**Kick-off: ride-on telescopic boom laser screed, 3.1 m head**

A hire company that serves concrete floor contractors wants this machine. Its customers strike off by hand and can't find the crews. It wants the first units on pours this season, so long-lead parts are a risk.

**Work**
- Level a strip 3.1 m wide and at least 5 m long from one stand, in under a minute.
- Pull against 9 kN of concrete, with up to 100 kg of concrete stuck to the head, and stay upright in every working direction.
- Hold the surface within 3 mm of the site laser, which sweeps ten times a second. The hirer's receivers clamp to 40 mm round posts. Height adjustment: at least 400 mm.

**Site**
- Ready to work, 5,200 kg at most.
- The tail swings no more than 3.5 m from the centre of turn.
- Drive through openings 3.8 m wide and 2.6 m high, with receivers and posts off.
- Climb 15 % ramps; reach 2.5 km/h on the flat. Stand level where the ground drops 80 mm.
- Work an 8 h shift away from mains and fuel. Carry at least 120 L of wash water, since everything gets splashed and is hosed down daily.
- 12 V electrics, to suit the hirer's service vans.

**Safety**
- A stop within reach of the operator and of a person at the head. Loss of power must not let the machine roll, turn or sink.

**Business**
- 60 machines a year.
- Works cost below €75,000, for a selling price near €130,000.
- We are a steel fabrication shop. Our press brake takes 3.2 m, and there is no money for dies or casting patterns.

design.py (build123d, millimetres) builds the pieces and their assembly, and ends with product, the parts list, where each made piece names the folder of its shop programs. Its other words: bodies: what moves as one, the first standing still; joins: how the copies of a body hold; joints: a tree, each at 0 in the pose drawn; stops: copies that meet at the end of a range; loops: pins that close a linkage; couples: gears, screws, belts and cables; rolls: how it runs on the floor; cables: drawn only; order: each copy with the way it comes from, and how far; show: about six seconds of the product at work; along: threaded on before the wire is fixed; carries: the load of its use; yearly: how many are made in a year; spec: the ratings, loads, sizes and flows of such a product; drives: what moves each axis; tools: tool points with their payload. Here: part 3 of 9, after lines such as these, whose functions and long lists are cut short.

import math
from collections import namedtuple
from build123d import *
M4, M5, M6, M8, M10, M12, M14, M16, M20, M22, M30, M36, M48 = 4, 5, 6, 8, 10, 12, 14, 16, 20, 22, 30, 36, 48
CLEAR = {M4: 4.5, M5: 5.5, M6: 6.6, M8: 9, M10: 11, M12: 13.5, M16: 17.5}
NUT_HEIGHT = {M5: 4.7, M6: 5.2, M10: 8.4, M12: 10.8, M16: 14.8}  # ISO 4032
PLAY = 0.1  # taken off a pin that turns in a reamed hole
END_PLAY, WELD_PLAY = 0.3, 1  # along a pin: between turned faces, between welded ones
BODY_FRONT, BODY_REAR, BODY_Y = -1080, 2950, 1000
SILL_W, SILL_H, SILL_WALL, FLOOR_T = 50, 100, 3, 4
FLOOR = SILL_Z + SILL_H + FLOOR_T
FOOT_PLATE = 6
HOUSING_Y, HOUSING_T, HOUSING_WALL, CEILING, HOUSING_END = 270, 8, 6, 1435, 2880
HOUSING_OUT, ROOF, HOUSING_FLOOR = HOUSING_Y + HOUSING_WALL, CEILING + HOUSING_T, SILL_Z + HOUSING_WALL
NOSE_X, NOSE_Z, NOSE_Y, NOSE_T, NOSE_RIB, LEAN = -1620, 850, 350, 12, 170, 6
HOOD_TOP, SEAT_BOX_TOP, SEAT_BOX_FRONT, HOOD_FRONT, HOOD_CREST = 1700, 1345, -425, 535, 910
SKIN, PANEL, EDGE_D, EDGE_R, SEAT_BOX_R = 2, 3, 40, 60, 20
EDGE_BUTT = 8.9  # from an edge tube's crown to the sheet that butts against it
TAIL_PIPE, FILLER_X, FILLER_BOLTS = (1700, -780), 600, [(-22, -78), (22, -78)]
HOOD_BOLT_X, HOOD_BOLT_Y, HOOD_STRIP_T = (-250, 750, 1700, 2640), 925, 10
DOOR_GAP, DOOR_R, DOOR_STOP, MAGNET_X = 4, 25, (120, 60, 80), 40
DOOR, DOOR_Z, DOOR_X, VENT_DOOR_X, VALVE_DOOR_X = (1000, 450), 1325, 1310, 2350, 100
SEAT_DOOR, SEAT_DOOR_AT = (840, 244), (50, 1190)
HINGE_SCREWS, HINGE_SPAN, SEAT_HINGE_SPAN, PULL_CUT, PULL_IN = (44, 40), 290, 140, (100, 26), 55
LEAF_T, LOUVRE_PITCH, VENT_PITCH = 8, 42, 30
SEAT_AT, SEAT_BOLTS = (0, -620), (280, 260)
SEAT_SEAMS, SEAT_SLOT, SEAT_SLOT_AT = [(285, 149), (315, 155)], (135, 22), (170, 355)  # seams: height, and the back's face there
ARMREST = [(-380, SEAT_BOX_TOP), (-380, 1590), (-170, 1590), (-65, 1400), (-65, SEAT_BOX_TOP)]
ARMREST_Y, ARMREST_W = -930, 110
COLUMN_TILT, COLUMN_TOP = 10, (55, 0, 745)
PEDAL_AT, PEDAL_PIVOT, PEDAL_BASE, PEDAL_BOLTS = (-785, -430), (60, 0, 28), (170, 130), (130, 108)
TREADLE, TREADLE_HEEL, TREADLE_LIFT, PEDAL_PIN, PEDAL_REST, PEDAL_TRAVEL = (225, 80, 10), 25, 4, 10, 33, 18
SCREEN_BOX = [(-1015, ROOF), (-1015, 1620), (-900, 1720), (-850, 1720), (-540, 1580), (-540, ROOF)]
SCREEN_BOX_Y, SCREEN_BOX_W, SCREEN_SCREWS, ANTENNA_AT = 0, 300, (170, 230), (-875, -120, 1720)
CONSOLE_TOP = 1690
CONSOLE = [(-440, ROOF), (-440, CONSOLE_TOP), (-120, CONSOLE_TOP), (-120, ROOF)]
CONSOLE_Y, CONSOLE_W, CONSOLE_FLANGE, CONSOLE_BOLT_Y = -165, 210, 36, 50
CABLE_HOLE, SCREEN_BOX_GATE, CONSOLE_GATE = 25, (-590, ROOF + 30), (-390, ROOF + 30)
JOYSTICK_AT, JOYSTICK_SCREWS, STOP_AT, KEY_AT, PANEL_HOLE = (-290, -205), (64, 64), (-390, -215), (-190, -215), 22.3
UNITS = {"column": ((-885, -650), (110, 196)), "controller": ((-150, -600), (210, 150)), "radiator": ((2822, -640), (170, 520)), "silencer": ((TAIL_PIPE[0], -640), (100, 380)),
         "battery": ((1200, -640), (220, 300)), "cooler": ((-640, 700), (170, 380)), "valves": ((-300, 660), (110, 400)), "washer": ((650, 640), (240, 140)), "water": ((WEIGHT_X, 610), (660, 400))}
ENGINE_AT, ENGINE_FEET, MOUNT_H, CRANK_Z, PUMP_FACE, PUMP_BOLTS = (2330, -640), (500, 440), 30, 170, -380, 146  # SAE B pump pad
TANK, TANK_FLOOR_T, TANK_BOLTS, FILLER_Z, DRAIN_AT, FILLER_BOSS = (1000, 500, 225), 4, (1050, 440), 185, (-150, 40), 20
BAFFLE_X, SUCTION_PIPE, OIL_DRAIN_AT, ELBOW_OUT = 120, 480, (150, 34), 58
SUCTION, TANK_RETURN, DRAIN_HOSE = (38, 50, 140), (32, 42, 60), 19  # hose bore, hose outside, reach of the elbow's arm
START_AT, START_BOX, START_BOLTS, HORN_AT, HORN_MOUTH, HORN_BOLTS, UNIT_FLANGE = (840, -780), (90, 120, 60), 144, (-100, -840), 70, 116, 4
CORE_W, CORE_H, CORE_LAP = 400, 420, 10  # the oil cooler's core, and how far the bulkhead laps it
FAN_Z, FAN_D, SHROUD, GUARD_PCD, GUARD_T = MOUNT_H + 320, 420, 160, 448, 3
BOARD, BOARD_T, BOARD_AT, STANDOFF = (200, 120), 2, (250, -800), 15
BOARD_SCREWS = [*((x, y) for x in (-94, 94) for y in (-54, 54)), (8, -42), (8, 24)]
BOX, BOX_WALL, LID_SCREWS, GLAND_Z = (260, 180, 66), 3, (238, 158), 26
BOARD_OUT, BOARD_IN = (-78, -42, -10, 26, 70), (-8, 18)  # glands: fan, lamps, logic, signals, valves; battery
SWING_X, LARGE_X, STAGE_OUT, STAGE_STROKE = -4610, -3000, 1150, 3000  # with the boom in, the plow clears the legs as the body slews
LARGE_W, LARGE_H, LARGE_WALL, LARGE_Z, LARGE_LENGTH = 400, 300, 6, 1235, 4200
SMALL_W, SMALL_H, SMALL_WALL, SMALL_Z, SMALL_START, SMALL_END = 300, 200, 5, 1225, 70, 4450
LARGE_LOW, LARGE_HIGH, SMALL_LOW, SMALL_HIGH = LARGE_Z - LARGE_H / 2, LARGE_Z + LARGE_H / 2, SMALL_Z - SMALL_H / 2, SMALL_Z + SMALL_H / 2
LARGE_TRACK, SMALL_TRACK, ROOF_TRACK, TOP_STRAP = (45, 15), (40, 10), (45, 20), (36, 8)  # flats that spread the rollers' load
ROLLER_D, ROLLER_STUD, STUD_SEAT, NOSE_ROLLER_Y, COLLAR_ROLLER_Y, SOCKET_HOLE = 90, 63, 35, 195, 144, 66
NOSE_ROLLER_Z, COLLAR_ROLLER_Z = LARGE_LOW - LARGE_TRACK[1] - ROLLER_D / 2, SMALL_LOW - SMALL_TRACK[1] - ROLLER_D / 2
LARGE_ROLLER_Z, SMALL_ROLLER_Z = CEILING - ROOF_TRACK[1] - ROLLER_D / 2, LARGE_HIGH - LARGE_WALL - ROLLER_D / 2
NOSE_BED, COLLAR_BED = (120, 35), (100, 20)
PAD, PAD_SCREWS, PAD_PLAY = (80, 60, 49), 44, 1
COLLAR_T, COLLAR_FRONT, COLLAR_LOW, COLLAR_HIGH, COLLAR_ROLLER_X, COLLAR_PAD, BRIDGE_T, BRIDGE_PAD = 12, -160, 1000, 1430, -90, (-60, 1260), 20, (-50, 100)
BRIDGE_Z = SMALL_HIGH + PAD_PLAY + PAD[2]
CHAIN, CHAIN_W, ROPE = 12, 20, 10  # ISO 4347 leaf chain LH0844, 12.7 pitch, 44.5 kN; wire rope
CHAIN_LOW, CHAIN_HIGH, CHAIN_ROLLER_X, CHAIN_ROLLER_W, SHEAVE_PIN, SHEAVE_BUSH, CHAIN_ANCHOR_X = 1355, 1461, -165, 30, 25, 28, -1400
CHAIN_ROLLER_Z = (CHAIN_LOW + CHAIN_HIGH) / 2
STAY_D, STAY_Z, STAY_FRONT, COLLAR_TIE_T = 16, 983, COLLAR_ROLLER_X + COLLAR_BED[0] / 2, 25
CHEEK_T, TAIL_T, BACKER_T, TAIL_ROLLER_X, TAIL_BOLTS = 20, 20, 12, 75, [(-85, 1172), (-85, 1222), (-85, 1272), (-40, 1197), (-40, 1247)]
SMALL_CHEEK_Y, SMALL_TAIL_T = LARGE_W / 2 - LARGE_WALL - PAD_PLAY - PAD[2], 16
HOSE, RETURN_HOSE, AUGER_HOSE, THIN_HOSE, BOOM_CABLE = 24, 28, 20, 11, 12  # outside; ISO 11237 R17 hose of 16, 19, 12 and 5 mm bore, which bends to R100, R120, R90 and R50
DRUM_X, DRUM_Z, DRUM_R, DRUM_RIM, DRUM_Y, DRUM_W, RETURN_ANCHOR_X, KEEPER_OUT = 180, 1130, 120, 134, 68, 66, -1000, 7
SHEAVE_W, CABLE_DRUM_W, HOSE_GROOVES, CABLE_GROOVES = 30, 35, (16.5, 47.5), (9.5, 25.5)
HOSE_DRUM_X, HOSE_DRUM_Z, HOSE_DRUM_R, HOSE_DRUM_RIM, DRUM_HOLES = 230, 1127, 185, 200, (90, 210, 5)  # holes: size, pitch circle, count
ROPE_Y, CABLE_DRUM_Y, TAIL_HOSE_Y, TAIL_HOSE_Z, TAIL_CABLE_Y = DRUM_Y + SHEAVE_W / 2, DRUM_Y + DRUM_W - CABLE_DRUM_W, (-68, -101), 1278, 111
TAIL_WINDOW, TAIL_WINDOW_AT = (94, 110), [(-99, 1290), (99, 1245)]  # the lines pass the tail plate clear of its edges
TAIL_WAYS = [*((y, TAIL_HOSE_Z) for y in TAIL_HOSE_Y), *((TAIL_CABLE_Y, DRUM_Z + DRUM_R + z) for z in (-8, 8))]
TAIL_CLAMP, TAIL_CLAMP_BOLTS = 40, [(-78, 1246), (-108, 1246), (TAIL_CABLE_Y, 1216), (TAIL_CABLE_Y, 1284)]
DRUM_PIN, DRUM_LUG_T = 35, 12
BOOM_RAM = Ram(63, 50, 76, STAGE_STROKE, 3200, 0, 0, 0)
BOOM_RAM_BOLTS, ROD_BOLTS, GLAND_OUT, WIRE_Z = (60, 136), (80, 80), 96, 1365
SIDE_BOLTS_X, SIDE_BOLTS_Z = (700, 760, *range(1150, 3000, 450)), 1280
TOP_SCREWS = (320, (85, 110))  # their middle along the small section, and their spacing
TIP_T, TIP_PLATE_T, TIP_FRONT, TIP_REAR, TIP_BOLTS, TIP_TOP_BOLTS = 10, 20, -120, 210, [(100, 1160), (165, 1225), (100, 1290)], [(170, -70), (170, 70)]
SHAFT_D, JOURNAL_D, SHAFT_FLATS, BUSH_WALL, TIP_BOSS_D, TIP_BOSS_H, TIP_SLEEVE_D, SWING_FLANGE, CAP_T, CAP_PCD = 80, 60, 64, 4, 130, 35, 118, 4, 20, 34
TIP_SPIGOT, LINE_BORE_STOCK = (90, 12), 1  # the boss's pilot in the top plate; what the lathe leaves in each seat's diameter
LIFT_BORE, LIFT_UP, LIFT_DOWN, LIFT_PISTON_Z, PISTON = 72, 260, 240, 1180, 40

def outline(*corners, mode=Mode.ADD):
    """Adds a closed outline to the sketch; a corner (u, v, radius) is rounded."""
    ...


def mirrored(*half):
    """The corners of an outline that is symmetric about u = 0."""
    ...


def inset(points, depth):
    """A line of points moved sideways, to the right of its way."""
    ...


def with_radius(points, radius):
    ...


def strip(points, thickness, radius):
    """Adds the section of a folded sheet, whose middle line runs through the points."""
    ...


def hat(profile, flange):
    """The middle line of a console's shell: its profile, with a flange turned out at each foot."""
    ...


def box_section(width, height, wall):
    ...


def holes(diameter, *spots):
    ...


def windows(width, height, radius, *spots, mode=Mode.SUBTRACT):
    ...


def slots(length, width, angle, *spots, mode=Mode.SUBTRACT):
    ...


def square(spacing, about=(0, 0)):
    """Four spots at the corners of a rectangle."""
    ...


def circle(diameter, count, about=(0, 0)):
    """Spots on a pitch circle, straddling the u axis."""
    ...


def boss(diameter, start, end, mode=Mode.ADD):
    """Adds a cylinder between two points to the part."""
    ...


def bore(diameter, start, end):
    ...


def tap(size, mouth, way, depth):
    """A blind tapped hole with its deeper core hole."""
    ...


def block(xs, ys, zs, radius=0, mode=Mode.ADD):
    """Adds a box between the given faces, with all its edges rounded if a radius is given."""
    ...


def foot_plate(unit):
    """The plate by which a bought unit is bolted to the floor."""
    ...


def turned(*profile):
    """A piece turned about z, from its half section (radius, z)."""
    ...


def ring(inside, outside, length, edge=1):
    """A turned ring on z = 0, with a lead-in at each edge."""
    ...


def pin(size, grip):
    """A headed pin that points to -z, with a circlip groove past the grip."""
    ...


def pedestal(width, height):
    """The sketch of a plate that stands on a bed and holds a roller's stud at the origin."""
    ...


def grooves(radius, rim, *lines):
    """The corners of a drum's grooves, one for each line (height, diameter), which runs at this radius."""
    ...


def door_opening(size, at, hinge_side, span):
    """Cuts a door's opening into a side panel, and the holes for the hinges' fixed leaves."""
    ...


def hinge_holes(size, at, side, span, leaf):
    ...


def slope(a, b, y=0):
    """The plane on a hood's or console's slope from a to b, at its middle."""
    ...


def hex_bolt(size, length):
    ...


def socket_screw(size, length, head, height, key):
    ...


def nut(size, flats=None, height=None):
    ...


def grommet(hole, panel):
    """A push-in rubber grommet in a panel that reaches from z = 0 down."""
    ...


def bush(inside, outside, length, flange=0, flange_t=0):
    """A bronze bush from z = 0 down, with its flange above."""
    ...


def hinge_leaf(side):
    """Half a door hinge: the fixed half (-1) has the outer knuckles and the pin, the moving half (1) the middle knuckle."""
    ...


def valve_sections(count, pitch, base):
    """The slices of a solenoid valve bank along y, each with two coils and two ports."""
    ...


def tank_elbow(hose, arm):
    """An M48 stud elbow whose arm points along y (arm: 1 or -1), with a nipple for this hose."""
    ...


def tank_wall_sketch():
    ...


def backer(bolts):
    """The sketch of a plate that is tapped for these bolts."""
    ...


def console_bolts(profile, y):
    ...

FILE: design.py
def make_seat_box_side():
    with BuildPart() as part:
        with BuildSketch(Plane.XZ):
            rear = HOOD_FRONT + EDGE_D / 2 - EDGE_BUTT
            outline((SEAT_BOX_FRONT, FLOOR), (SEAT_BOX_FRONT, SEAT_BOX_TOP, SEAT_BOX_R + PANEL), (rear, SEAT_BOX_TOP), (rear, FLOOR))
            door_opening(SEAT_DOOR, SEAT_DOOR_AT, -1, SEAT_HINGE_SPAN)
        extrude(amount=SKIN / 2, both=True)
    return part.part


def make_hood_foot():
    with BuildPart() as part:
        with BuildSketch():
            outline(*mirrored((25, -16, 8), (60, BODY_Y - SKIN - HOOD_BOLT_Y)))
            holes(M10, (0, 0))
        extrude(amount=HOOD_STRIP_T)
    return part.part


def make_door():
    # It is pulled open by its edge, once the vent door beside it is open
    with BuildPart() as part:
        with BuildSketch(Plane.XZ):
            RectangleRounded(*DOOR, DOOR_R)
            holes(CLEAR[M6], *hinge_holes(DOOR, (0, 0), -1, HINGE_SPAN, 1))
        extrude(amount=SKIN / 2, both=True)
    return part.part


def make_vent_door():
    with BuildPart() as part:
        with BuildSketch(Plane.XZ):
            RectangleRounded(*DOOR, DOOR_R)
            holes(CLEAR[M6], *hinge_holes(DOOR, (0, 0), 1, HINGE_SPAN, -1))
            windows(*PULL_CUT[::-1], 3, *[(PULL_IN - DOOR[0] / 2, k * HINGE_SPAN / 2) for k in (-1, 1)])
            slots(155, 14, 90, *[(x + k * VENT_PITCH, z) for x in (-360, -50) for k in range(9) for z in (-80, 95)])
        extrude(amount=SKIN / 2, both=True)
    return part.part


def make_seat_door():
    with BuildPart() as part:
        with BuildSketch(Plane.XZ):
            RectangleRounded(*SEAT_DOOR, DOOR_R)
            holes(CLEAR[M6], *hinge_holes(SEAT_DOOR, (0, 0), -1, SEAT_HINGE_SPAN, 1))
            windows(*PULL_CUT, 3, (SEAT_DOOR[0] / 2 - PULL_IN - 15, 0))
        extrude(amount=SKIN / 2, both=True)
    return part.part


def make_door_stop():
    with BuildPart() as part:
        with BuildSketch():
            box_section(DOOR_STOP[0], DOOR_STOP[1], PANEL)
        extrude(amount=DOOR_STOP[2] / 2, both=True)
        for x in (-MAGNET_X, MAGNET_X):
            bore(24, (x, 0, 0), (x, DOOR_STOP[1], 0))
            bore(CLEAR[M12], (x, 0, 0), (x, -DOOR_STOP[1], 0))
    return part.part


def make_door_magnet():
    # It holds a door shut, and is set flush with the stop
    return hex_bolt(M12, 70)


def make_door_hinge():
    return hinge_leaf(-1)


def make_door_leaf():
    return hinge_leaf(1)


def make_door_pull():
    # The bracket that clamps it from behind is left off
    with BuildPart() as part:
        length, width = PULL_CUT
        block((-length / 2 - 5, length / 2 + 5), (-width / 2 - 4, width / 2 + 4), (0, 5), 2)
        block((-length / 2, length / 2), (-width / 2, width / 2), (-28, 2), 3.2)
        block((-length / 2 + 4, length / 2 - 4), (3 - width / 2, width / 2 - 3), (-24, 9), 2, Mode.SUBTRACT)
    return part.part


def make_armrest_shell():
    with BuildPart() as part:
        with BuildSketch(Plane.XZ):
            strip(inset(ARMREST, SKIN / 2), SKIN, 4)
        extrude(amount=(ARMREST_W - 2 * SKIN) / 2, both=True)
    return part.part


def make_armrest_side():
    with BuildPart() as part:
        with BuildSketch(Plane.XZ):
            outline(*with_radius(ARMREST, 4 + SKIN))
            slots(70, 14, -60, (-165, 1440), (-125, 1425))
            holes(10, (-320, 1530), (-210, 1530), (-230, 1420))
        extrude(amount=SKIN / 2, both=True)
    return part.part


def make_seat():
    with BuildPart() as part:
        for y in (-SEAT_BOLTS[1] / 2, SEAT_BOLTS[1] / 2):
            block((-200, 200), (y - 20, y + 20), (0, 30))
        block((-270, 220), (-235, 235), (20, 135), 42)
        for z, x, half, wrap in ((70, 120, 225, 70), (200, 135, 243, 100), (340, 160, 240, 95), (450, 185, 222, 55), (510, 205, 190, 25), (535, 220, 140, 8)):  # the back: height, face, half width, bolsters
            with BuildSketch(Plane.XY.offset(z)):
                depth = min(95, 560 - z)
                with BuildLine():
                    Spline((x, 0), (x - 0.2 * wrap, 0.62 * half), (x - wrap, 0.88 * half), (x - 0.3 * wrap + 0.3 * depth, half), (x + 0.85 * depth, 0.75 * half), (x + depth, 0),
                           (x + 0.85 * depth, -0.75 * half), (x - 0.3 * wrap + 0.3 * depth, -half), (x - wrap, -0.88 * half), (x - 0.2 * wrap, -0.62 * half), periodic=True)
                make_face()
        loft()
        for z, x in SEAT_SEAMS:  # lumbar seams
            block((x - 40, x + 5), (-90, 90), (z - 4, z + 4), mode=Mode.SUBTRACT)
        with BuildSketch(Plane.YZ):  # a slot in each bolster
            slots(*SEAT_SLOT, 90, *[(side * SEAT_SLOT_AT[0], SEAT_SLOT_AT[1]) for side in (-1, 1)], mode=Mode.ADD)
        extrude(amount=320, mode=Mode.SUBTRACT)
        for y in (-232, 232):  # hip loops
            with BuildSketch(Plane.XZ.offset(y)):
                outline((-90, 70), (-60, 300, 70), (110, 400), (140, 70))
                outline((-45, 150, 15), (-25, 270, 40), (50, 315, 15), (50, 150, 15), mode=Mode.SUBTRACT)
            extrude(amount=14, both=True)
        for x, y in square(SEAT_BOLTS):
            bore(M8, (x, y, 0), (x, y, 18))
    return part.part


# ---- Controls

def make_steering_column():
    with BuildPart() as part:
        foot_plate("column")
        for z, x, length, width in ((FOOT_PLATE, 0, 120, 130), (200, -12, 105, 125), (450, 0, 110, 135), (550, 25, 170, 170), (640, 38, 165, 165), (680, 42, 90, 100)):
            with BuildSketch(Plane.XY.offset(z)):
                with Locations((x, 0)):
                    RectangleRounded(length, width, 40)
        loft()
        top, way = Vector(COLUMN_TOP), Vector(math.sin(math.radians(COLUMN_TILT)), 0, math.cos(math.radians(COLUMN_TILT)))
        boss(56, top - way * 110, top - way * 12)
        boss(14, (70, -40, 620), (150, -170, 650))  # direction lever
        bore(22 + PLAY, top - way * 95, top)
        bore(34 + PLAY, top - way * (70 + PLAY), top - way * (60 - PLAY))
    return part.part


def make_steering_wheel():
    with BuildPart() as part:
        boss(22, (0, 0, -90), (0, 0, 0))
        boss(34, (0, 0, -70), (0, 0, -60))
        boss(90, (0, 0, -10), (0, 0, 34))
        add(turned((151, 31, 12), (179, 31, 12), (179, 59, 12), (151, 59, 12)))
        for x, y in circle(2, 3):
            boss(20, (30 * x, 30 * y, 12), (163 * x, 163 * y, 44))
        with Locations((-100, 131, 45)):  # spinner knob
            add(turned((0, 0), (7, 0), (7, 20), (20, 24, 6), (20, 48, 12), (0, 48)))
    return part.part


def make_pedal_base():
    # About the treadle's pivot; its return springs and sensors lie inside
    (x, _, z), (length, width), half = PEDAL_PIVOT, PEDAL_BASE, TREADLE[1] / 2
    floor = UNIT_FLANGE - z
    with BuildPart() as part:
        block((-length / 2 - x, length / 2 - x), (-width / 2, width / 2), (-z, floor))
        for side in (-1, 1):
            block((-14, 14), sorted((side * (half + 0.5), side * (half + 6))), (floor - 2, 14), 2)
        for tilt, ends in ((PEDAL_REST - PEDAL_TRAVEL, (-130, -60)), (PEDAL_REST, (15, TREADLE_HEEL - 3))):  # the treadle stops on the sensor's housing, and on the heel block
            top = [Vector(u, 0, TREADLE_LIFT).rotate(Axis.Y, tilt) for u in ends]
            with BuildSketch(Plane.XZ):
                outline(*[(p.X, p.Z) for p in top], *[(p.X, floor) for p in top[::-1]])
            extrude(amount=half - 10, both=True)
        bore(PEDAL_PIN + PLAY, (0, -width / 2, 0), (0, width / 2, 0))
        for u, v in square(PEDAL_BOLTS, (-x, 0)):
            bore(CLEAR[M6], (u, v, -z), (u, v, floor))
    return part.part


def make_pedal_treadle():
    length, width, thickness = TREADLE
    top = TREADLE_LIFT + thickness
    with BuildPart() as part:
        block((-length, TREADLE_HEEL), (-width / 2, width / 2), (TREADLE_LIFT, top), 2)
        boss(2 * PEDAL_PIN, (0, -width / 2, 0), (0, width / 2, 0))
        boss(PEDAL_PIN, (0, -width / 2 - 6, 0), (0, width / 2 + 6, 0))
        for x in range(20 - length, 0, 25):  # tread
            block((x, x + 8), (8 - width / 2, width / 2 - 8), (top, top + 2))
    return part.part


def make_horn():
    # It sounds down through the floor
    with BuildPart() as part:
        with BuildSketch():
            SlotOverall(HORN_BOLTS + 20, 30)
            holes(CLEAR[M6], (-HORN_BOLTS / 2, 0), (HORN_BOLTS / 2, 0))
        extrude(amount=UNIT_FLANGE)
        add(turned((0, 30), (12, 30), (HORN_MOUTH / 2, 0), (45, 0), (45, 55, 10), (0, 55)))
        bore(HORN_MOUTH, (0, 0, 0), (0, 0, UNIT_FLANGE))
    return part.part


def make_screen_box_shell():
    with BuildPart() as part:
        with BuildSketch(Plane.XZ):
            strip(hat(SCREEN_BOX, CONSOLE_FLANGE), PANEL, 4)
        extrude(amount=(SCREEN_BOX_W - 2 * PANEL) / 2, both=True)
        for x, y in console_bolts(SCREEN_BOX, 0):
            bore(CLEAR[M8], (x, y, ROOF), (x, y, ROOF + PANEL))
        desk = slope(*SCREEN_BOX[3:5])
        with BuildSketch(desk):
            RectangleRounded(140, 200, 6)
        extrude(amount=-PANEL, mode=Mode.SUBTRACT)
        for x, y in square(SCREEN_SCREWS):
            bore(CLEAR[M5], desk.from_local_coords((x, y, 1)), desk.from_local_coords((x, y, -PANEL - 1)))
        bore(CLEAR[M6], Vector(ANTENNA_AT) - Vector(0, 0, PANEL), ANTENNA_AT)
    return part.part


def make_screen_box_side():
    with BuildPart() as part:
        with BuildSketch(Plane.XZ):
            outline(*with_radius(SCREEN_BOX, 4 + PANEL))
            holes(CABLE_HOLE, SCREEN_BOX_GATE)
        extrude(amount=PANEL / 2, both=True)
    return part.part


def make_screen():
    with BuildPart() as part:
        block((-100, 100), (-130, 130), (0, 12), 4)
        block((-68, 68), (-98, 98), (-40, 4), 5)
        block((-62, 62), (-100, 100), (11, 13), mode=Mode.SUBTRACT)
        for x, y in square(SCREEN_SCREWS):
            bore(CLEAR[M5], (x, y, 0), (x, y, 12))
    return part.part


def make_antenna():
    with BuildPart() as part:
        add(turned((0, -11), (M6 / 2, -11), (M6 / 2, 0), (11, 0), (9, 18), (5, 24), (4, 105), (0, 107)))
    return part.part

def make_console_shell():
    with BuildPart() as part:
        with BuildSketch(Plane.XZ):
            strip(hat(CONSOLE, CONSOLE_FLANGE), PANEL, 8)
        extrude(amount=(CONSOLE_W - 2 * PANEL) / 2, both=True)
        for x, y in console_bolts(CONSOLE, 0):
            bore(CLEAR[M8], (x, y, ROOF), (x, y, ROOF + PANEL))
        for size, (x, y) in [(56, JOYSTICK_AT), (PANEL_HOLE, STOP_AT), (PANEL_HOLE, KEY_AT), *[(CLEAR[M5], spot) for spot in square(JOYSTICK_SCREWS, JOYSTICK_AT)]]:
            bore(size, (x, y - CONSOLE_Y, CONSOLE_TOP - PANEL), (x, y - CONSOLE_Y, CONSOLE_TOP))
    return part.part


def make_console_side():
    with BuildPart() as part:
        with BuildSketch(Plane.XZ):
            outline(*with_radius(CONSOLE, 8 + PANEL))
            holes(CABLE_HOLE, CONSOLE_GATE)
        extrude(amount=PANEL / 2, both=True)
    return part.part


def make_console_grommet():
    return grommet(CABLE_HOLE, PANEL)


def make_joystick():
    with BuildPart() as part:
        block((-40, 40), (-40, 40), (0, 5), 2)
        add(turned((0, -60), (27, -60), (27, 2), (30, 5), (24, 22), (10, 40), (0, 40)))
        boss(30, (0, 0, 30), (-40, 0, 105))
        with Locations((-40, 0, 105)):
            Sphere(20)
        for x, y in square(JOYSTICK_SCREWS):
            bore(CLEAR[M5], (x, y, 0), (x, y, 5))
    return part.part


def make_stop_button():
    with BuildPart() as part:
        add(turned((0, -50), (9, -50), (9, -16), (M22 / 2, -16), (M22 / 2, 0), (15, 0), (15, 12), (9, 12), (9, 20), (20, 20), (20, 30), (14, 36), (0, 37)))
    return part.part


def make_key_switch():
    with BuildPart() as part:
        add(turned((0, -50), (9, -50), (9, -16), (M22 / 2, -16), (M22 / 2, 0), (15, 0), (14, 10), (0, 10)))
        block((-11, 11), (-2, 2), (8, 34), 1)
    return part.part


def make_panel_nut():
    return nut(M22, 28, 5)


def make_work_lamp():
    with BuildPart() as part:
        boss(30, (0, 0, 0), (0, 0, 50))
        bore(M10, (0, 0, 0), (0, 0, 20))
        block((-25, 25), (-65, 65), (40, 125), 10)
        block((-26, -22), (-55, 55), (50, 115), mode=Mode.SUBTRACT)
        for k in range(-3, 4):  # cooling fins
            block((20, 38), (k * 15 - 2, k * 15 + 2), (52, 113))
    return part.part


# ---- Power, tanks and electrics under the hood

def make_engine_mount():
    with BuildPart() as part:
        boss(70, (0, 0, 0), (0, 0, MOUNT_H))
        boss(M10, (0, 0, -14), (0, 0, MOUNT_H + 25))
    return part.part


def make_engine():
    with BuildPart() as part:
        block((-230, 250), (-110, 110), (0, 100), 15)  # sump
        block((-270, 270), (-130, 130), (80, 400), 12)
        block((-255, 255), (-100, 100), (385, 500), 10)  # head
        block((-235, 235), (-70, 70), (485, 570), 25)
        boss(340, (PUMP_FACE, 0, CRANK_Z + 1), (-260, 0, CRANK_Z + 1))  # flywheel housing
        for x, y in square(ENGINE_FEET):
            block((x - 35, x + 35), sorted((y * 1.15, y * 0.4)), (0, 10))
            block((x - 30, x + 30), sorted((y * 0.75, y * 0.4)), (5, 120))
            bore(CLEAR[M10], (x, y, 0), (x, y, 10))
        for y, size in ((-150, 60), (150, 70)):  # inlet and exhaust manifolds
            boss(size, (-210, y, 445), (230, y, 445))
            for k in range(4):
                boss(40, (k * 115 - 172, 0, 445), (k * 115 - 172, y, 445))
        boss(130, (130, 180, 300), (290, 180, 300))  # alternator
        boss(95, (-265, 165, 210), (-60, 165, 210))  # starter
        boss(85, (60, -120, 230), (60, -230, 230))  # oil filter
        block((-160, 0), (-200, -120), (240, 360), 10)  # injection pump
        block((-235, -150), (-195, -125), (265, 340), 8)  # speed actuator
        boss(26, (0, 0, -20), (0, 0, 0))  # drain cock
        boss(140, (260, 0, CRANK_Z), (305, 0, CRANK_Z))
        boss(100, (260, 0, 320), (390, 0, 320))
        boss(150, (-400, -200, 500), (-400, 160, 500))  # air cleaner
        boss(56, (-400, -150, 470), (-200, -150, 445))
        with Locations(*[Pos(365, 0, FAN_Z - MOUNT_H) * Rot(k * 60, 0, 0) * Pos(0, 0, 120) * Rot(0, 0, 25) for k in range(6)]):
            Box(4, 85, 160)  # fan
        bore(101.6, (PUMP_FACE, 0, CRANK_Z), (PUMP_FACE + 50, 0, CRANK_Z))
        for y in (-PUMP_BOLTS / 2, PUMP_BOLTS / 2):
            bore(M12, (PUMP_FACE, y, CRANK_Z), (PUMP_FACE + 26, y, CRANK_Z))
    return part.part


def make_pump():
    with BuildPart() as part:
        with BuildSketch():
            SlotOverall(PUMP_BOLTS + 32, 120, rotation=90)
            holes(CLEAR[M12], (0, -PUMP_BOLTS / 2), (0, PUMP_BOLTS / 2))
        extrude(amount=15)
        boss(101.5, (0, 0, -9), (0, 0, 0))
        boss(25, (0, 0, -45), (0, 0, 0))
        block((-80, 80), (-56, 56), (10, 230), 18)
        block((70, 125), (-30, 30), (120, 220), 6)  # regulator
        boss(50, (0, 0, 220), (0, 0, 255))
    return part.part


def make_radiator():
    with BuildPart() as part:
        foot_plate("radiator")
        block((-35, 35), (-240, 240), (FOOT_PLATE, 580))
        for z in (FOOT_PLATE, 540):
            block((-45, 45), (-245, 245), (z, z + 70), 12)
        boss(45, (0, 150, 600), (0, 150, 635))
        for k in range(-7, 8):
            block((30, 36), (k * 30 - 8, k * 30 + 8), (90, 525), mode=Mode.SUBTRACT)
        block((-100, -35), (-238, 238), (80, FAN_Z + FAN_D / 2 + 5))  # the shroud round the fan
        boss(FAN_D + 6, (-100, 0, FAN_Z), (-SHROUD, 0, FAN_Z))
        boss(GUARD_PCD + 22, (8 - SHROUD, 0, FAN_Z), (-SHROUD, 0, FAN_Z))
        block((-97, -35), (-235, 235), (83, FAN_Z + FAN_D / 2 + 2), mode=Mode.SUBTRACT)
        bore(FAN_D, (-97, 0, FAN_Z), (-SHROUD, 0, FAN_Z))
        for y, z in circle(GUARD_PCD, 4, (0, FAN_Z)):
            bore(M6, (8 - SHROUD, y, z), (-SHROUD, y, z))
        wall = BODY_REAR - SKIN - UNITS["radiator"][0][0]
        block((35, wall - 2), (-238, 238), (80, 565))  # the duct to the slots in the hood
        block((35, wall), (-235, 235), (83, 562), mode=Mode.SUBTRACT)
    return part.part


def make_fan_guard():
    # Two halves close round the fan's hub
    with BuildPart() as part:
        with BuildSketch():
            Circle(GUARD_PCD / 2 + 11)
            for diameter in range(FAN_D, 120, -24):
                holes(diameter, (0, 0))
                Circle(diameter / 2 - 8)
            with PolarLocations(0, 4, start_angle=0, angular_range=180):
                Rectangle(FAN_D + 6, 10)
            holes(116, (0, 0))
            holes(CLEAR[M6], *circle(GUARD_PCD, 4))
            with Locations((1, 0)):
                Rectangle(GUARD_PCD, 2 * GUARD_PCD, align=(Align.MAX, Align.CENTER), mode=Mode.SUBTRACT)
        extrude(amount=GUARD_T)
    return part.part


def make_silencer():
    with BuildPart() as part:
        foot_plate("silencer")
        for y in (-140, 140):
            block((-30, 30), (y - 4, y + 4), (0, 420))
        boss(180, (0, -220, 480), (0, 220, 480))
        pipe = TAIL_PIPE[1] - UNITS["silencer"][0][1]
        boss(56, (0, pipe, 480), (0, pipe, 800))
        with BuildSketch(Plane.XY.offset(800)):
            with Locations((0, pipe)):
                Circle(28)
        revolve(axis=Axis((70, 0, 800), (0, 1, 0)), revolution_arc=25)
    return part.part


def make_battery():
    with BuildPart() as part:
        foot_plate("battery")
        block((-88, 88), (-160, 160), (FOOT_PLATE - 2, 200), 6)
        block((-95, 95), (-15, 15), (0, 206))
        for y in (-120, 120):
            boss(18, (-50, y, 195), (-50, y, 222))
    return part.part


def make_controller():
    with BuildPart() as part:
        foot_plate("controller")
        block((-90, 90), (-70, 70), (2, 45), 6)
        for k in range(-4, 5):
            block((-70, 70), (k * 13 - 2, k * 13 + 2), (40, 55))
        block((85, 112), (-45, 45), (12, 38), 3)  # plug
    return part.part


def make_start_relays():
    length, width, height = START_BOX
    with BuildPart() as part:
        with BuildSketch():
            RectangleRounded(length, START_BOLTS + 20, 8)
            holes(CLEAR[M6], (0, -START_BOLTS / 2), (0, START_BOLTS / 2))
        extrude(amount=UNIT_FLANGE)
        with BuildSketch():
            RectangleRounded(length - 2, width, 8)
        extrude(amount=height)
        fillet(part.edges().group_by(Axis.Z)[-1], 4)
    return part.part


def make_oil_cooler():
    with BuildPart() as part:
        foot_plate("cooler")
        block((-50, 15), (-CORE_W / 2, CORE_W / 2), (FOOT_PLATE, CORE_H), 4)
        boss(320, (10, 0, 220), (60, 0, 220))
        boss(110, (10, 0, 220), (100, 0, 220))
    return part.part


def make_main_valves():
    with BuildPart() as part:
        foot_plate("valves")
        valve_sections(4, 70, FOOT_PLATE)
    return part.part


def make_washer_pump():
    with BuildPart() as part:
        foot_plate("washer")
        block((-100, 30), (-55, 55), (2, 130), 12)
        boss(90, (20, 0, 75), (170, 0, 75))
        for k in (-1, 0, 1):
            boss(30, (k * 36 - 35, 0, 70), (k * 36 - 35, -100, 70))
    return part.part


def make_water_tank():
    with BuildPart() as part:
        foot_plate("water")
        block((-305, 305), (-260, 260), (FOOT_PLATE - 4, 520), 45)
        boss(130, (0, 110, 510), (0, 110, 555))
        boss(40, (-150, 250, 460), (-150, 300, 460))  # filling coupling, behind the vent door
        block((-299, 299), (-254, 254), (FOOT_PLATE + 2, 514), 40, Mode.SUBTRACT)
        bore(110, (0, 110, 505), (0, 110, 549))
        bore(19, (-310, 0, 60), (-290, 0, 60))
    return part.part


def make_tank_floor():
    with BuildPart() as part:
        with BuildSketch():
            RectangleRounded(TANK_BOLTS[0] + 36, TANK[1] + 16, 10)
            holes(CLEAR[M8], *square(TANK_BOLTS))
        extrude(amount=TANK_FLOOR_T)
    return part.part


def make_tank_shell():
    with BuildPart() as part:
        with BuildSketch(Plane.YZ):
            strip(inset([(-TANK[1] / 2, 0), (-TANK[1] / 2, TANK[2]), (TANK[1] / 2, TANK[2]), (TANK[1] / 2, 0)], SKIN / 2), SKIN, 12)
        extrude(amount=TANK[0] / 2, both=True)
        bore(M36 + 2, (0, 0, TANK[2] - SKIN), (0, 0, TANK[2]))
    return part.part


def make_tank_wall():
    with BuildPart() as part:
        with BuildSketch(Plane.YZ):
            tank_wall_sketch()
            holes(M36 + 2, DRAIN_AT)
        extrude(amount=PANEL / 2, both=True)
    return part.part


def make_oil_tank_wall():
    with BuildPart() as part:
        with BuildSketch(Plane.YZ):
            tank_wall_sketch()
            holes(M36 + 2, OIL_DRAIN_AT)
            holes(M48 + 2, DRAIN_AT)
        extrude(amount=PANEL / 2, both=True)
    return part.part


def make_tank_baffle():
    # It stills the surge, and leads the returning oil round the far corner
    with BuildPart() as part:
        with BuildSketch(Plane.YZ):
            half, top = TANK[1] / 2 - SKIN - 4, TANK[2] - 35
            outline((-half, 0), (half - 130, 0), (half - 130, 90, 20), (half, 90), (half, top, 10), (-half, top, 10))
        extrude(amount=SKIN / 2, both=True)
    return part.part


def make_tank_boss():
    return turned((M36 / 2, 0), (28, 0), (28, FILLER_BOSS - 1), (27, FILLER_BOSS), (M36 / 2, FILLER_BOSS))


def make_large_tank_boss():
    return turned((M48 / 2, 0), (34, 0), (34, FILLER_BOSS - 1), (33, FILLER_BOSS), (M48 / 2, FILLER_BOSS))


def make_fuel_filler():
    with BuildPart() as part:
        block((-38, 38), (-95, 35), (0, 4))
        add(turned((0, 0), (32, 0), (32, 58), (55, 58, 5), (55, 97, 14), (0, 97)))
        boss(38, (0, 0, 27), (0, 80, 27))
        boss(10, (-24, 0, 42), (-24, 50, 42))  # the tank's vent comes back here
        bore(52, (0, 0, 8), (0, 0, 88))
        bore(30, (0, 0, 27), (0, 80, 27))
        for x, y in FILLER_BOLTS:
            bore(CLEAR[M8], (x, y, 0), (x, y, 4))
    return part.part


def make_breather():
    # It stands over the tank's middle, where a slope doesn't change the level, and is reached through the hood's roof
    with BuildPart() as part:
        add(turned((8, -16), (M36 / 2, -16), (M36 / 2, 0), (26, 0), (26, 40, 6), (0, 40), (0, 30), (8, 30)))
        boss(5, (0, 0, 35), (0, 0, -150))  # dipstick
    return part.part


def make_suction_pipe():
    # It draws from the middle of the tank's floor, through a ball valve
    with BuildPart() as part:
        add(tank_elbow(SUCTION, -1))
        add(turned((SUCTION[0] / 2, -SUCTION_PIPE), (SUCTION[0] / 2 + 2, -SUCTION_PIPE), (SUCTION[0] / 2 + 2, -16), (SUCTION[0] / 2, -16)))
        boss(62, (0, -35, ELBOW_OUT), (0, -100, ELBOW_OUT))
        boss(14, (0, -68, ELBOW_OUT), (44, -68, ELBOW_OUT))
        block((40, 46), (-80, 40), (ELBOW_OUT - 10, ELBOW_OUT + 10))  # its lever, open
        bore(SUCTION[0] - 4, (0, -30, ELBOW_OUT), (0, -105, ELBOW_OUT))
    return part.part


def make_fuel_sender():
    with BuildPart() as part:
        add(turned((0, -225), (7, -225), (7, -16), (M36 / 2, -16), (M36 / 2, 0), (26, 0), (26, 30, 4), (0, 30)))
        for y in (-12, 12):  # return and vent
            boss(10, (0, y, 18), (-45, y, 18))
    return part.part


def make_oil_stub():
    # The return; its check valve keeps the oil in when a hose is off
    return tank_elbow(TANK_RETURN, 1)


def make_tank_fitting():
    # The fuel cock
    return turned((2, -16), (M36 / 2, -16), (M36 / 2, 0), (26, 0), (26, 12), (12, 14), (12, 38), (3, 40), (3, 55), (2, 55))


def make_drain_cock():
    with BuildPart() as part:
        add(turned((5, -16), (M36 / 2, -16), (M36 / 2, 0), (26, 0), (26, 10), (16, 12), (16, 40), (6.5, 42), (6.5, 55), (5, 55)))
        boss(8, (-12, 0, 26), (-26, 0, 26))
        block((-30, -24), (-24, 24), (20, 32))  # its handle, shut
    return part.part


def make_drain_tee():
    # The case drains of pump and motors enter here, with nothing that could shut them
    with BuildPart() as part:
        add(turned((0, -16), (M36 / 2, -16), (M36 / 2, 0), (26, 0), (26, 12), (13, 14), (13, 38), (5, 40), (5, 55), (0, 55)))
        boss(6, (0, 0, 28), (0, 35, 28))
        bore(8, (0, 0, -16), (0, 0, 55))
        bore(4, (0, 0, 28), (0, 35, 28))
    return part.part


def make_floor_grommet():
    return grommet(CABLE_HOLE, FLOOR_T)


def make_fuel_elbow():
    with BuildPart() as part:
        add(turned((13, -16), (M36 / 2, -16), (M36 / 2, 0), (25, 0), (25, 10), (17, 12), (17, 50), (13, 50)))
        boss(38, (-22, 0, 55), (75, 0, 55))
        bore(26, (0, 0, 0), (0, 0, 55))
        bore(30, (-17, 0, 55), (75, 0, 55))
    return part.part


def make_tank_plug():
    return socket_screw(M36, 16, 44, 6, 19)


def make_board_standoff():
    with BuildPart() as part:
        add(nut(M4, 7, STANDOFF))
        boss(M4, (0, 0, -10), (0, 0, 5))
    return part.part


def make_relay_board():
    # Fuses, the two stop relays, and the relays of fan and lamps
    with BuildPart() as part:
        with BuildSketch():
            RectangleRounded(*BOARD, 3)
            holes(4.3, *BOARD_SCREWS)
        extrude(amount=BOARD_T)
    return part.part


def make_relay_box():
    with BuildPart() as part:
        with BuildSketch():
            RectangleRounded(*BOX[:2], 10)
        extrude(amount=BOX[2])
        offset(amount=-BOX_WALL, openings=part.faces().sort_by(Axis.Z)[-1])
        for x, y in square(LID_SCREWS):
            boss(19, (x, y, 0), (x, y, BOX[2]))
            bore(M4, (x, y, BOX[2] - 12), (x, y, BOX[2]))
        for x, y in BOARD_SCREWS:
            bore(CLEAR[M4], (x, y, 0), (x, y, BOX_WALL))
        for side, glands in ((-1, BOARD_OUT), (1, BOARD_IN)):
            for x in glands:
                boss(20, (x, side * BOX[1] / 2, GLAND_Z), (x, side * (BOX[1] / 2 + 20), GLAND_Z))
                bore(9, (x, side * (BOX[1] / 2 - BOX_WALL), GLAND_Z), (x, side * (BOX[1] / 2 + 20), GLAND_Z))
    return part.part


def make_box_lid():
    with BuildPart() as part:
        with BuildSketch():
            RectangleRounded(*BOX[:2], 10)
            holes(CLEAR[M4], *square(LID_SCREWS))
        extrude(amount=BOX_WALL)
    return part.part


# ---- Boom: large section

def make_large_tube():
    with BuildPart() as part:
        with BuildSketch(Plane.YZ):
            box_section(LARGE_W, LARGE_H, LARGE_WALL)
        extrude(amount=LARGE_LENGTH)
        for x, z in TAIL_BOLTS:
            bore(CLEAR[M12], (LARGE_LENGTH + x, -LARGE_W, z - LARGE_Z), (LARGE_LENGTH + x, LARGE_W, z - LARGE_Z))
        for x in SIDE_BOLTS_X:
            bore(M10, (x, -LARGE_W, SIDE_BOLTS_Z - LARGE_Z), (x, LARGE_W, SIDE_BOLTS_Z - LARGE_Z))
    return part.part


def make_large_track():
    with BuildPart() as part:
        with BuildSketch(Plane.YZ):
            Rectangle(LARGE_TRACK[0], LARGE_TRACK[1])
        extrude(amount=STAGE_STROKE + 300)
    return part.part


def make_top_strap():
    # It backs the wall where the small section's tail rollers press hardest
    with BuildPart() as part:
        with BuildSketch(Plane.YZ):
            Rectangle(TOP_STRAP[0], TOP_STRAP[1])
        extrude(amount=800)
    return part.part


def make_grease_plug():
    return socket_screw(M10, 5, 24, 0.8, 6)


def make_collar_cheek():
    with BuildPart() as part:
        with BuildSketch(Plane.XZ):
            top = COLLAR_FRONT + (COLLAR_HIGH - COLLAR_LOW) * math.tan(math.radians(LEAN))
            outline((COLLAR_FRONT, COLLAR_LOW), (15, COLLAR_LOW, 10), (40, LARGE_LOW + 20), (110, LARGE_HIGH - 20), (110, COLLAR_HIGH, 10), (top, COLLAR_HIGH))
            holes(SOCKET_HOLE, (COLLAR_ROLLER_X, COLLAR_ROLLER_Z))
            holes(CLEAR[M10], *[(COLLAR_PAD[0] + x, COLLAR_PAD[1]) for x, _ in PAD_HOLES])
        extrude(amount=COLLAR_T / 2, both=True)
    return part.part


def make_collar_flange():
    with BuildPart() as part:
        with BuildSketch(Plane.YZ):
            RectangleRounded(60, COLLAR_HIGH - COLLAR_LOW, 8)
        extrude(amount=COLLAR_T / 2, both=True)
    return part.part


def make_collar_bridge():
    with BuildPart() as part:
        with BuildSketch():
            Rectangle(-2 * BRIDGE_PAD[0], LARGE_W)
            holes(CLEAR[M10], *[(x, side * BRIDGE_PAD[1]) for x, _ in PAD_HOLES for side in (-1, 1)])
        extrude(amount=BRIDGE_T)
    return part.part


def make_collar_tie():
    with BuildPart() as part:
        with BuildSketch(Plane.YZ):
            outline(*mirrored((25, STAY_Z - 22, 10), (60, COLLAR_LOW), (LARGE_W / 2, COLLAR_LOW), (LARGE_W / 2, LARGE_LOW - 10)))
            holes(CLEAR[M16], (0, STAY_Z))
        extrude(amount=COLLAR_TIE_T / 2, both=True)
    return part.part


def make_collar_bed():
    with BuildPart() as part:
        with BuildSketch(Plane.XZ):
            Rectangle(COLLAR_BED[0], COLLAR_BED[1])
        extrude(amount=LARGE_W / 2, both=True)
    return part.part


def make_collar_pedestal():
    with BuildPart() as part:
        with BuildSketch(Plane.XZ):
            pedestal(COLLAR_BED[0] - 10, COLLAR_ROLLER_Z - COLLAR_LOW - COLLAR_BED[1])
        extrude(amount=STUD_SEAT / 2, both=True)
    return part.part


def make_sheave_lug():
    with BuildPart() as part:
        with BuildSketch(Plane.XZ):
            top, front = BRIDGE_Z + BRIDGE_T, 2 * BRIDGE_PAD[0]
            outline((-15, top), (-15, top + 15), (CHAIN_ROLLER_X + 30, 1472, 15), (CHAIN_ROLLER_X - 25, 1472, 15), (CHAIN_ROLLER_X - 45, BRIDGE_Z, 10), (front, BRIDGE_Z), (front, top))
            holes(SHEAVE_PIN, (CHAIN_ROLLER_X, CHAIN_ROLLER_Z))
        extrude(amount=COLLAR_T / 2, both=True)
    return part.part


def make_chain_roller():
    # The leaf chain that runs the small section out rides on its flat tread
    with BuildPart() as part:
        with BuildSketch(Plane.XZ):
            a, root, rim, w = SHEAVE_BUSH / 2, (CHAIN_HIGH - CHAIN_LOW - CHAIN) / 2, 60, CHAIN_ROLLER_W
            low, high = (w - CHAIN_W - 2) / 2, (w + CHAIN_W + 2) / 2
            outline((a + 1, 0), (rim - 1, 0), (rim, 1), (rim, low), (root, low), (root, high), (rim, high), (rim, w - 1), (rim - 1, w), (a + 1, w), (a, w - 1), (a, 1))
        revolve(axis=Axis.Z)
    return part.part


def make_sheave_bush():
    return bush(SHEAVE_PIN, SHEAVE_BUSH, CHAIN_ROLLER_W)


def make_sheave_pin():
    return pin(SHEAVE_PIN, SHEAVE_GRIP)


def make_tail_cheek():
    with BuildPart() as part:
        with BuildSketch(Plane.XZ):
            low, high = HOUSING_FLOOR + 6, CEILING - ROOF_TRACK[1] - 7
            outline((-115, 1115, 15), (0, 1030), (15, low, 10), (135, low, 10), (135, high, 20), (0, high, 15), (-115, 1355, 15))
            holes(CLEAR[M12], *TAIL_BOLTS)
            holes(M30, (TAIL_ROLLER_X, LARGE_ROLLER_Z))
            holes(CLEAR[M10], *[(TAIL_ROLLER_X + x, LARGE_PAD_Z) for x, _ in PAD_HOLES])
        extrude(amount=CHEEK_T / 2, both=True)
    return part.part


def make_tail_plate():
    # It carries the boom cylinder's barrel
    with BuildPart() as part:
        with BuildSketch(Plane.YZ):
            outline(*mirrored((22, STAY_Z - 20, 10), (45, 1045), (LARGE_W / 2, 1045), (LARGE_W / 2, LARGE_HIGH + 10)))
            holes(BOOM_RAM.tube + 0.6, (0, SMALL_Z))
            holes(M16, *square(BOOM_RAM_BOLTS, (0, SMALL_Z)))
            holes(CLEAR[M16], (0, STAY_Z))
            windows(*TAIL_WINDOW, 15, *TAIL_WINDOW_AT)
        extrude(amount=TAIL_T / 2, both=True)
    return part.part


def make_drum_lug():
    # One lug serves both drums: the near holes take the cable drum, the far ones the hose drum
    near, far = DRUM_X + DRUM_RIM + KEEPER_OUT, HOSE_DRUM_X + HOSE_DRUM_RIM + KEEPER_OUT
    with BuildPart() as part:
        with BuildSketch(Plane.XZ):
            outline((TAIL_T, -75), (HOSE_DRUM_X + 20, -36), (far + 17, -17, 12), (far + 17, 17, 12), (HOSE_DRUM_X + 20, 36), (TAIL_T, 36))
            holes(CLEAR[M10], (near, 0), (far, 0))  # a bolt here keeps the lines in their grooves
            holes(DRUM_PIN, (DRUM_X, 0), (HOSE_DRUM_X, 0))
        extrude(amount=DRUM_LUG_T / 2, both=True)
    return part.part


def make_keeper_nut():
    with BuildPart() as part:
        add(nut(M10))
        with Locations((0, 0, NUT_HEIGHT[M10])):
            add(ring(M10, 15, 3))  # the nylon insert's collar
    return part.part


def make_drum():
    # The head's pressure and return hoses turn round it on R172 and R170
    a, (size, pcd, count) = (DRUM_PIN + END_PLAY) / 2, DRUM_HOLES
    with BuildPart() as part:
        add(turned((a, 0), (HOSE_DRUM_RIM, 0), *grooves(HOSE_DRUM_R, HOSE_DRUM_RIM, *zip(HOSE_GROOVES, (HOSE, RETURN_HOSE))), (HOSE_DRUM_RIM, DRUM_W), (a + 1, DRUM_W), (a, DRUM_W - 1)))
        for x, y in circle(pcd, count):
            bore(size, (x, y, 0), (x, y, DRUM_W))
    return part.part


def make_cable_drum():
    # The boom cable and the head's load signal turn round it
    a, width = (DRUM_PIN + END_PLAY) / 2, CABLE_DRUM_W
    return turned((a + 1, 0), (DRUM_RIM - 1, 0), (DRUM_RIM, 1), *grooves(DRUM_R, DRUM_RIM, *((z, BOOM_CABLE) for z in CABLE_GROOVES)), (DRUM_RIM, width - 1), (DRUM_RIM - 1, width), (a + 1, width), (a, width - 1), (a, 1))


def make_rope_sheave():
    # The return rope, which draws the head through the concrete, turns round it at 24 diameters
    with BuildPart() as part:
        with BuildSketch(Plane.XZ):
            a, w, rim = (DRUM_PIN + PLAY) / 2, SHEAVE_W, DRUM_R - 20
            outline((a, 0), (36, 0), (40, 10), (rim - 4, 10), (rim, 0), (DRUM_RIM, 0), (DRUM_RIM, w), (rim, w), (rim - 4, w - 10), (40, w - 10), (36, w), (a, w))
            seat, flare = 0.53 * ROPE, math.radians(22.5)
            apex = DRUM_R - ROPE / 2 - 0.2 + seat - seat / math.sin(flare)
            half = (DRUM_RIM + 2 - apex) * math.tan(flare)
            outline((apex, w / 2, seat), (DRUM_RIM + 2, w / 2 - half), (DRUM_RIM + 2, w / 2 + half), mode=Mode.SUBTRACT)
        revolve(axis=Axis.Z)
    return part.part


def make_drum_pin():
    return pin(DRUM_PIN, DRUM_GRIP)


def make_tail_backer():
    # It takes the threads behind the tube's wall
    with BuildPart() as part:
        with BuildSketch(Plane.XZ):
            backer(TAIL_BOLTS)
        extrude(amount=BACKER_T / 2, both=True)
    return part.part


def make_boom_stay():
    with BuildPart() as part:
        boss(STAY_D, (0, 0, 0), (LARGE_LENGTH + TAIL_T - STAY_FRONT + 44, 0, 0))
    return part.part


def make_boom_cylinder_barrel():
    with BuildPart() as part:
        gland = GLAND_OUT - TAIL_T
        boss(BOOM_RAM.tube, (0, 0, gland - BOOM_RAM.closed), (0, 0, gland))
        block((-88, 88), (-50, 50), (0, 20))
        bore(BOOM_RAM.bore, (0, 0, gland - 100 - PISTON - BOOM_RAM.stroke), (0, 0, gland - 100))
        bore(BOOM_RAM.rod + PLAY, (0, 0, gland - 100), (0, 0, gland))
        for y, x in square(BOOM_RAM_BOLTS):
            bore(CLEAR[M16], (x, y, 0), (x, y, 20))
    return part.part


def make_boom_cylinder_rod():
    with BuildPart() as part:
        piston = LARGE_X + LARGE_LENGTH + STAGE_OUT + GLAND_OUT - 100 - PISTON - BOOM_RAM.stroke - HOUSING_END
        boss(BOOM_RAM.rod, (0, 0, piston), (0, 0, 0))
        boss(BOOM_RAM.bore - PLAY, (0, 0, piston), (0, 0, piston + PISTON))
        block((-60, 60), (-60, 60), (-25, 0))
        boss(48, (0, 0, 0), (0, 0, 58))  # ports
        for x, y in square(ROD_BOLTS):
            bore(M16, (x, y, -25), (x, y, 0))
    return part.part


def make_stroke_sensor():
    with BuildPart() as part:
        block((-40, 40), (-45, 45), (0, 70), 6)
        boss(16, (0, 0, -28), (0, 0, 85))  # plug and wire outlet
        for y in (-30, 30):
            bore(M6, (0, y, 0), (0, y, 14))
    return part.part


# ---- Boom: small section, rollers, pads and rope ends

def make_small_tube():
    with BuildPart() as part:
        with BuildSketch(Plane.YZ):
            box_section(SMALL_W, SMALL_H, SMALL_WALL)
        extrude(amount=SMALL_END - SMALL_START)
        for x, z in TIP_BOLTS:
            bore(CLEAR[M12], (x - SMALL_START, -SMALL_W, z - SMALL_Z), (x - SMALL_START, SMALL_W, z - SMALL_Z))
        for x, y in TIP_TOP_BOLTS:
            bore(CLEAR[M12], (x - SMALL_START, y, 0), (x - SMALL_START, y, SMALL_H))
        for x, y in square(TOP_SCREWS[1], (TOP_SCREWS[0] - SMALL_START, 0)):
            bore(M8, (x, y, 0), (x, y, SMALL_H))  # for the clips of the swing cylinder's hoses
    return part.part


def make_small_track():
    with BuildPart() as part:
        with BuildSketch(Plane.YZ):
            Rectangle(SMALL_TRACK[0], SMALL_TRACK[1])
        extrude(amount=STAGE_STROKE + 250)
    return part.part


def make_small_tail_plate():
    # Chain and rope end here
    with BuildPart() as part:
        with BuildSketch(Plane.YZ):
            outline(*mirrored((SMALL_W / 2 + 10, SMALL_LOW - 20, 8), (SMALL_W / 2 + 10, CHAIN_LOW + 18, 8)))
            holes(BOOM_RAM.tube + 44, (0, SMALL_Z))  # the barrel's sagging end finds it again after full reach
            holes(M16, (0, CHAIN_LOW), (ROPE_Y, DRUM_Z + DRUM_R))
            slots(36, 16, 90, (TAIL_CABLE_Y, DRUM_Z + DRUM_R))
            slots(110, RETURN_HOSE + 6, 0, (TAIL_HOSE_Y[0] + 3, TAIL_HOSE_Z))
            holes(M6, *TAIL_CLAMP_BOLTS)
        extrude(amount=SMALL_TAIL_T / 2, both=True)
    return part.part


def make_small_tail_cheek():
    with BuildPart() as part:
        with BuildSketch(Plane.XZ):
            low, high = SMALL_PAD_Z - PAD[1] / 2 + 5, CHAIN_LOW + 16
            outline((SMALL_TAIL_T, low + 16), (30, low), (130, low, 10), (130, high, 20), (SMALL_TAIL_T, high - 6))
            holes(M30, (TAIL_ROLLER_X, SMALL_ROLLER_Z))
            holes(CLEAR[M10], *[(TAIL_ROLLER_X + x, SMALL_PAD_Z) for x, _ in PAD_HOLES])
        extrude(amount=CHEEK_T / 2, both=True)
    return part.part


def tail_clamp(ys, zs, lines, bolts):
    """A clamp in one block, which holds two lines at the small section's tail."""
    with BuildPart() as clamp:
        block((0, TAIL_CLAMP), ys, zs, 2)
        for diameter, (y, z) in [*lines, *((CLEAR[M6], bolt) for bolt in bolts)]:
            bore(diameter, (0, y, z), (TAIL_CLAMP, y, z))
    return clamp.part


def make_tail_hose_clamp():
    return tail_clamp((TAIL_HOSE_Y[1] - 19, TAIL_HOSE_Y[0] + 17), (TAIL_HOSE_Z - 43, TAIL_HOSE_Z + 19), zip((HOSE, RETURN_HOSE), TAIL_WAYS[:2]), TAIL_CLAMP_BOLTS[:2])


def make_tail_cable_clamp():
    return tail_clamp((TAIL_CABLE_Y - 11, TAIL_CABLE_Y + 11), (TAIL_CLAMP_BOLTS[2][1] - 10, TAIL_CLAMP_BOLTS[3][1] + 10), zip((BOOM_CABLE, THIN_HOSE), TAIL_WAYS[2:]), TAIL_CLAMP_BOLTS[2:])


def make_stud_boss():
    # It lengthens the stud's seat in a cheek
    with BuildPart() as part:
        with BuildSketch():
            Circle(32)
            holes(M30, (0, 0))
        extrude(amount=STUD_SEAT - CHEEK_T)
    return part.part


def make_roller_stud():
    with BuildPart() as part:
        shank, run_out = (M30 - 0.02) / 2, 4 - STUD_SEAT
        add(turned((0, -ROLLER_STUD), (M30 / 2, -ROLLER_STUD), (M30 / 2, run_out), (shank, run_out), (shank, 0), (30, 0), (30, 3), (25, 3), (25, 34), (30, 34), (30, 37), (0, 37)))
        with BuildSketch(Plane.XY.offset(37)):
            RegularPolygon(7, 6, major_radius=False)
        extrude(amount=-10, mode=Mode.SUBTRACT)
    return part.part


def make_roller():
    with BuildPart() as part:
        r = ROLLER_D / 2
        add(turned((30.1, 1), (r - 1, 1), (r, 2), (r, 35), (r - 1, 36), (30.1, 36), (30.1, 33.9), (25.05, 33.9), (25.05, 3.1), (30.1, 3.1)))
    return part.part


def make_roller_nut():
    return nut(M30, 46, 15)


def make_wear_pad():
    # The shims that take up its play and wear are left off
    with BuildPart() as part:
        with BuildSketch(Plane.YZ):
            with Locations((0, -PAD[2] / 2)):
                RectangleRounded(*PAD[1:], 5)
        extrude(amount=PAD[0] / 2, both=True)
        for x, y in PAD_HOLES:
            tap(M10, (x, y, 0), (0, 0, -1), 26)
    return part.part

def make_rope_end():
    # Rope and chain are tensioned by the nuts at the housing
    with BuildPart() as part:
        add(turned((0, -65), (M16 / 2, -65), (M16 / 2, 25), (9, 25), (9, 85), (7, 95), (0, 95)))
    return part.part


def make_chain_end():
    with BuildPart() as part:
        boss(M16, (0, 0, -65), (0, 0, 55))
        block((-8, 8), (-CHAIN_W / 2 - 3, CHAIN_W / 2 + 3), (50, 95), 2)
    return part.part


# ---- Boom tip and swing

def make_tip_cheek():
    with BuildPart() as part:
        with BuildSketch(Plane.XZ):
            low, high = SMALL_LOW - TIP_PLATE_T, SMALL_HIGH + TIP_PLATE_T
            outline((TIP_FRONT, low + 60, 10), (TIP_FRONT + 45, low), (TIP_REAR, low), (TIP_REAR, high), (TIP_FRONT, high))
            windows(75, 90, 8, (18, 1235))
            holes(CLEAR[M12], *TIP_BOLTS)
        extrude(amount=TIP_T / 2, both=True)
    return part.part


def make_tip_top():
    with BuildPart() as part:
        with BuildSketch():
            outline((TIP_FRONT, -SMALL_W / 2), (TIP_REAR, -SMALL_W / 2), (TIP_REAR, SMALL_W / 2), (TIP_FRONT, SMALL_W / 2))
            holes(TIP_SPIGOT[0] + PLAY, (0, 0))
            holes(CLEAR[M12], *TIP_TOP_BOLTS)
        extrude(amount=TIP_PLATE_T)
    return part.part


def make_tip_bottom():
    with BuildPart() as part:
        with BuildSketch():
            outline((TIP_FRONT + 45, -SMALL_W / 2), (TIP_REAR, -SMALL_W / 2), (TIP_REAR, SMALL_W / 2), (TIP_FRONT + 45, SMALL_W / 2))
            holes(TIP_SLEEVE_D + PLAY, (0, 0))
        extrude(amount=TIP_PLATE_T)
    return part.part


def seat_bore(size, low, high, stock):
    """The corners of a bush's seat, from the top down, with a lead-in at each end; stock is left in its diameter."""
    a, left = size / 2, stock / 2
    return [(a + 1, high), (a - left, high - 1 - left), (a - left, low + 1 + left), (a + 1, low)]


def make_tip_sleeve(stock=0):
    # Its seat and the boss's are bored in line after welding
    b = TIP_SLEEVE_D / 2
    return turned((b - 1, 0), (b, 1), (b, TIP_PLATE_T - 1), (b - 1, TIP_PLATE_T), *seat_bore(SHAFT_D + 2 * BUSH_WALL, 0, TIP_PLATE_T, stock))


def make_tip_boss(stock=0):
    b, pilot, low = TIP_BOSS_D / 2, TIP_SPIGOT[0] / 2, -TIP_SPIGOT[1]
    return turned((pilot - 1, low), (pilot, low + 1), (pilot, 0), (b - 1, 0), (b, 1), (b, TIP_BOSS_H - 1), (b - 1, TIP_BOSS_H), *seat_bore(JOURNAL_D + 2 * BUSH_WALL, low, TIP_BOSS_H, stock))
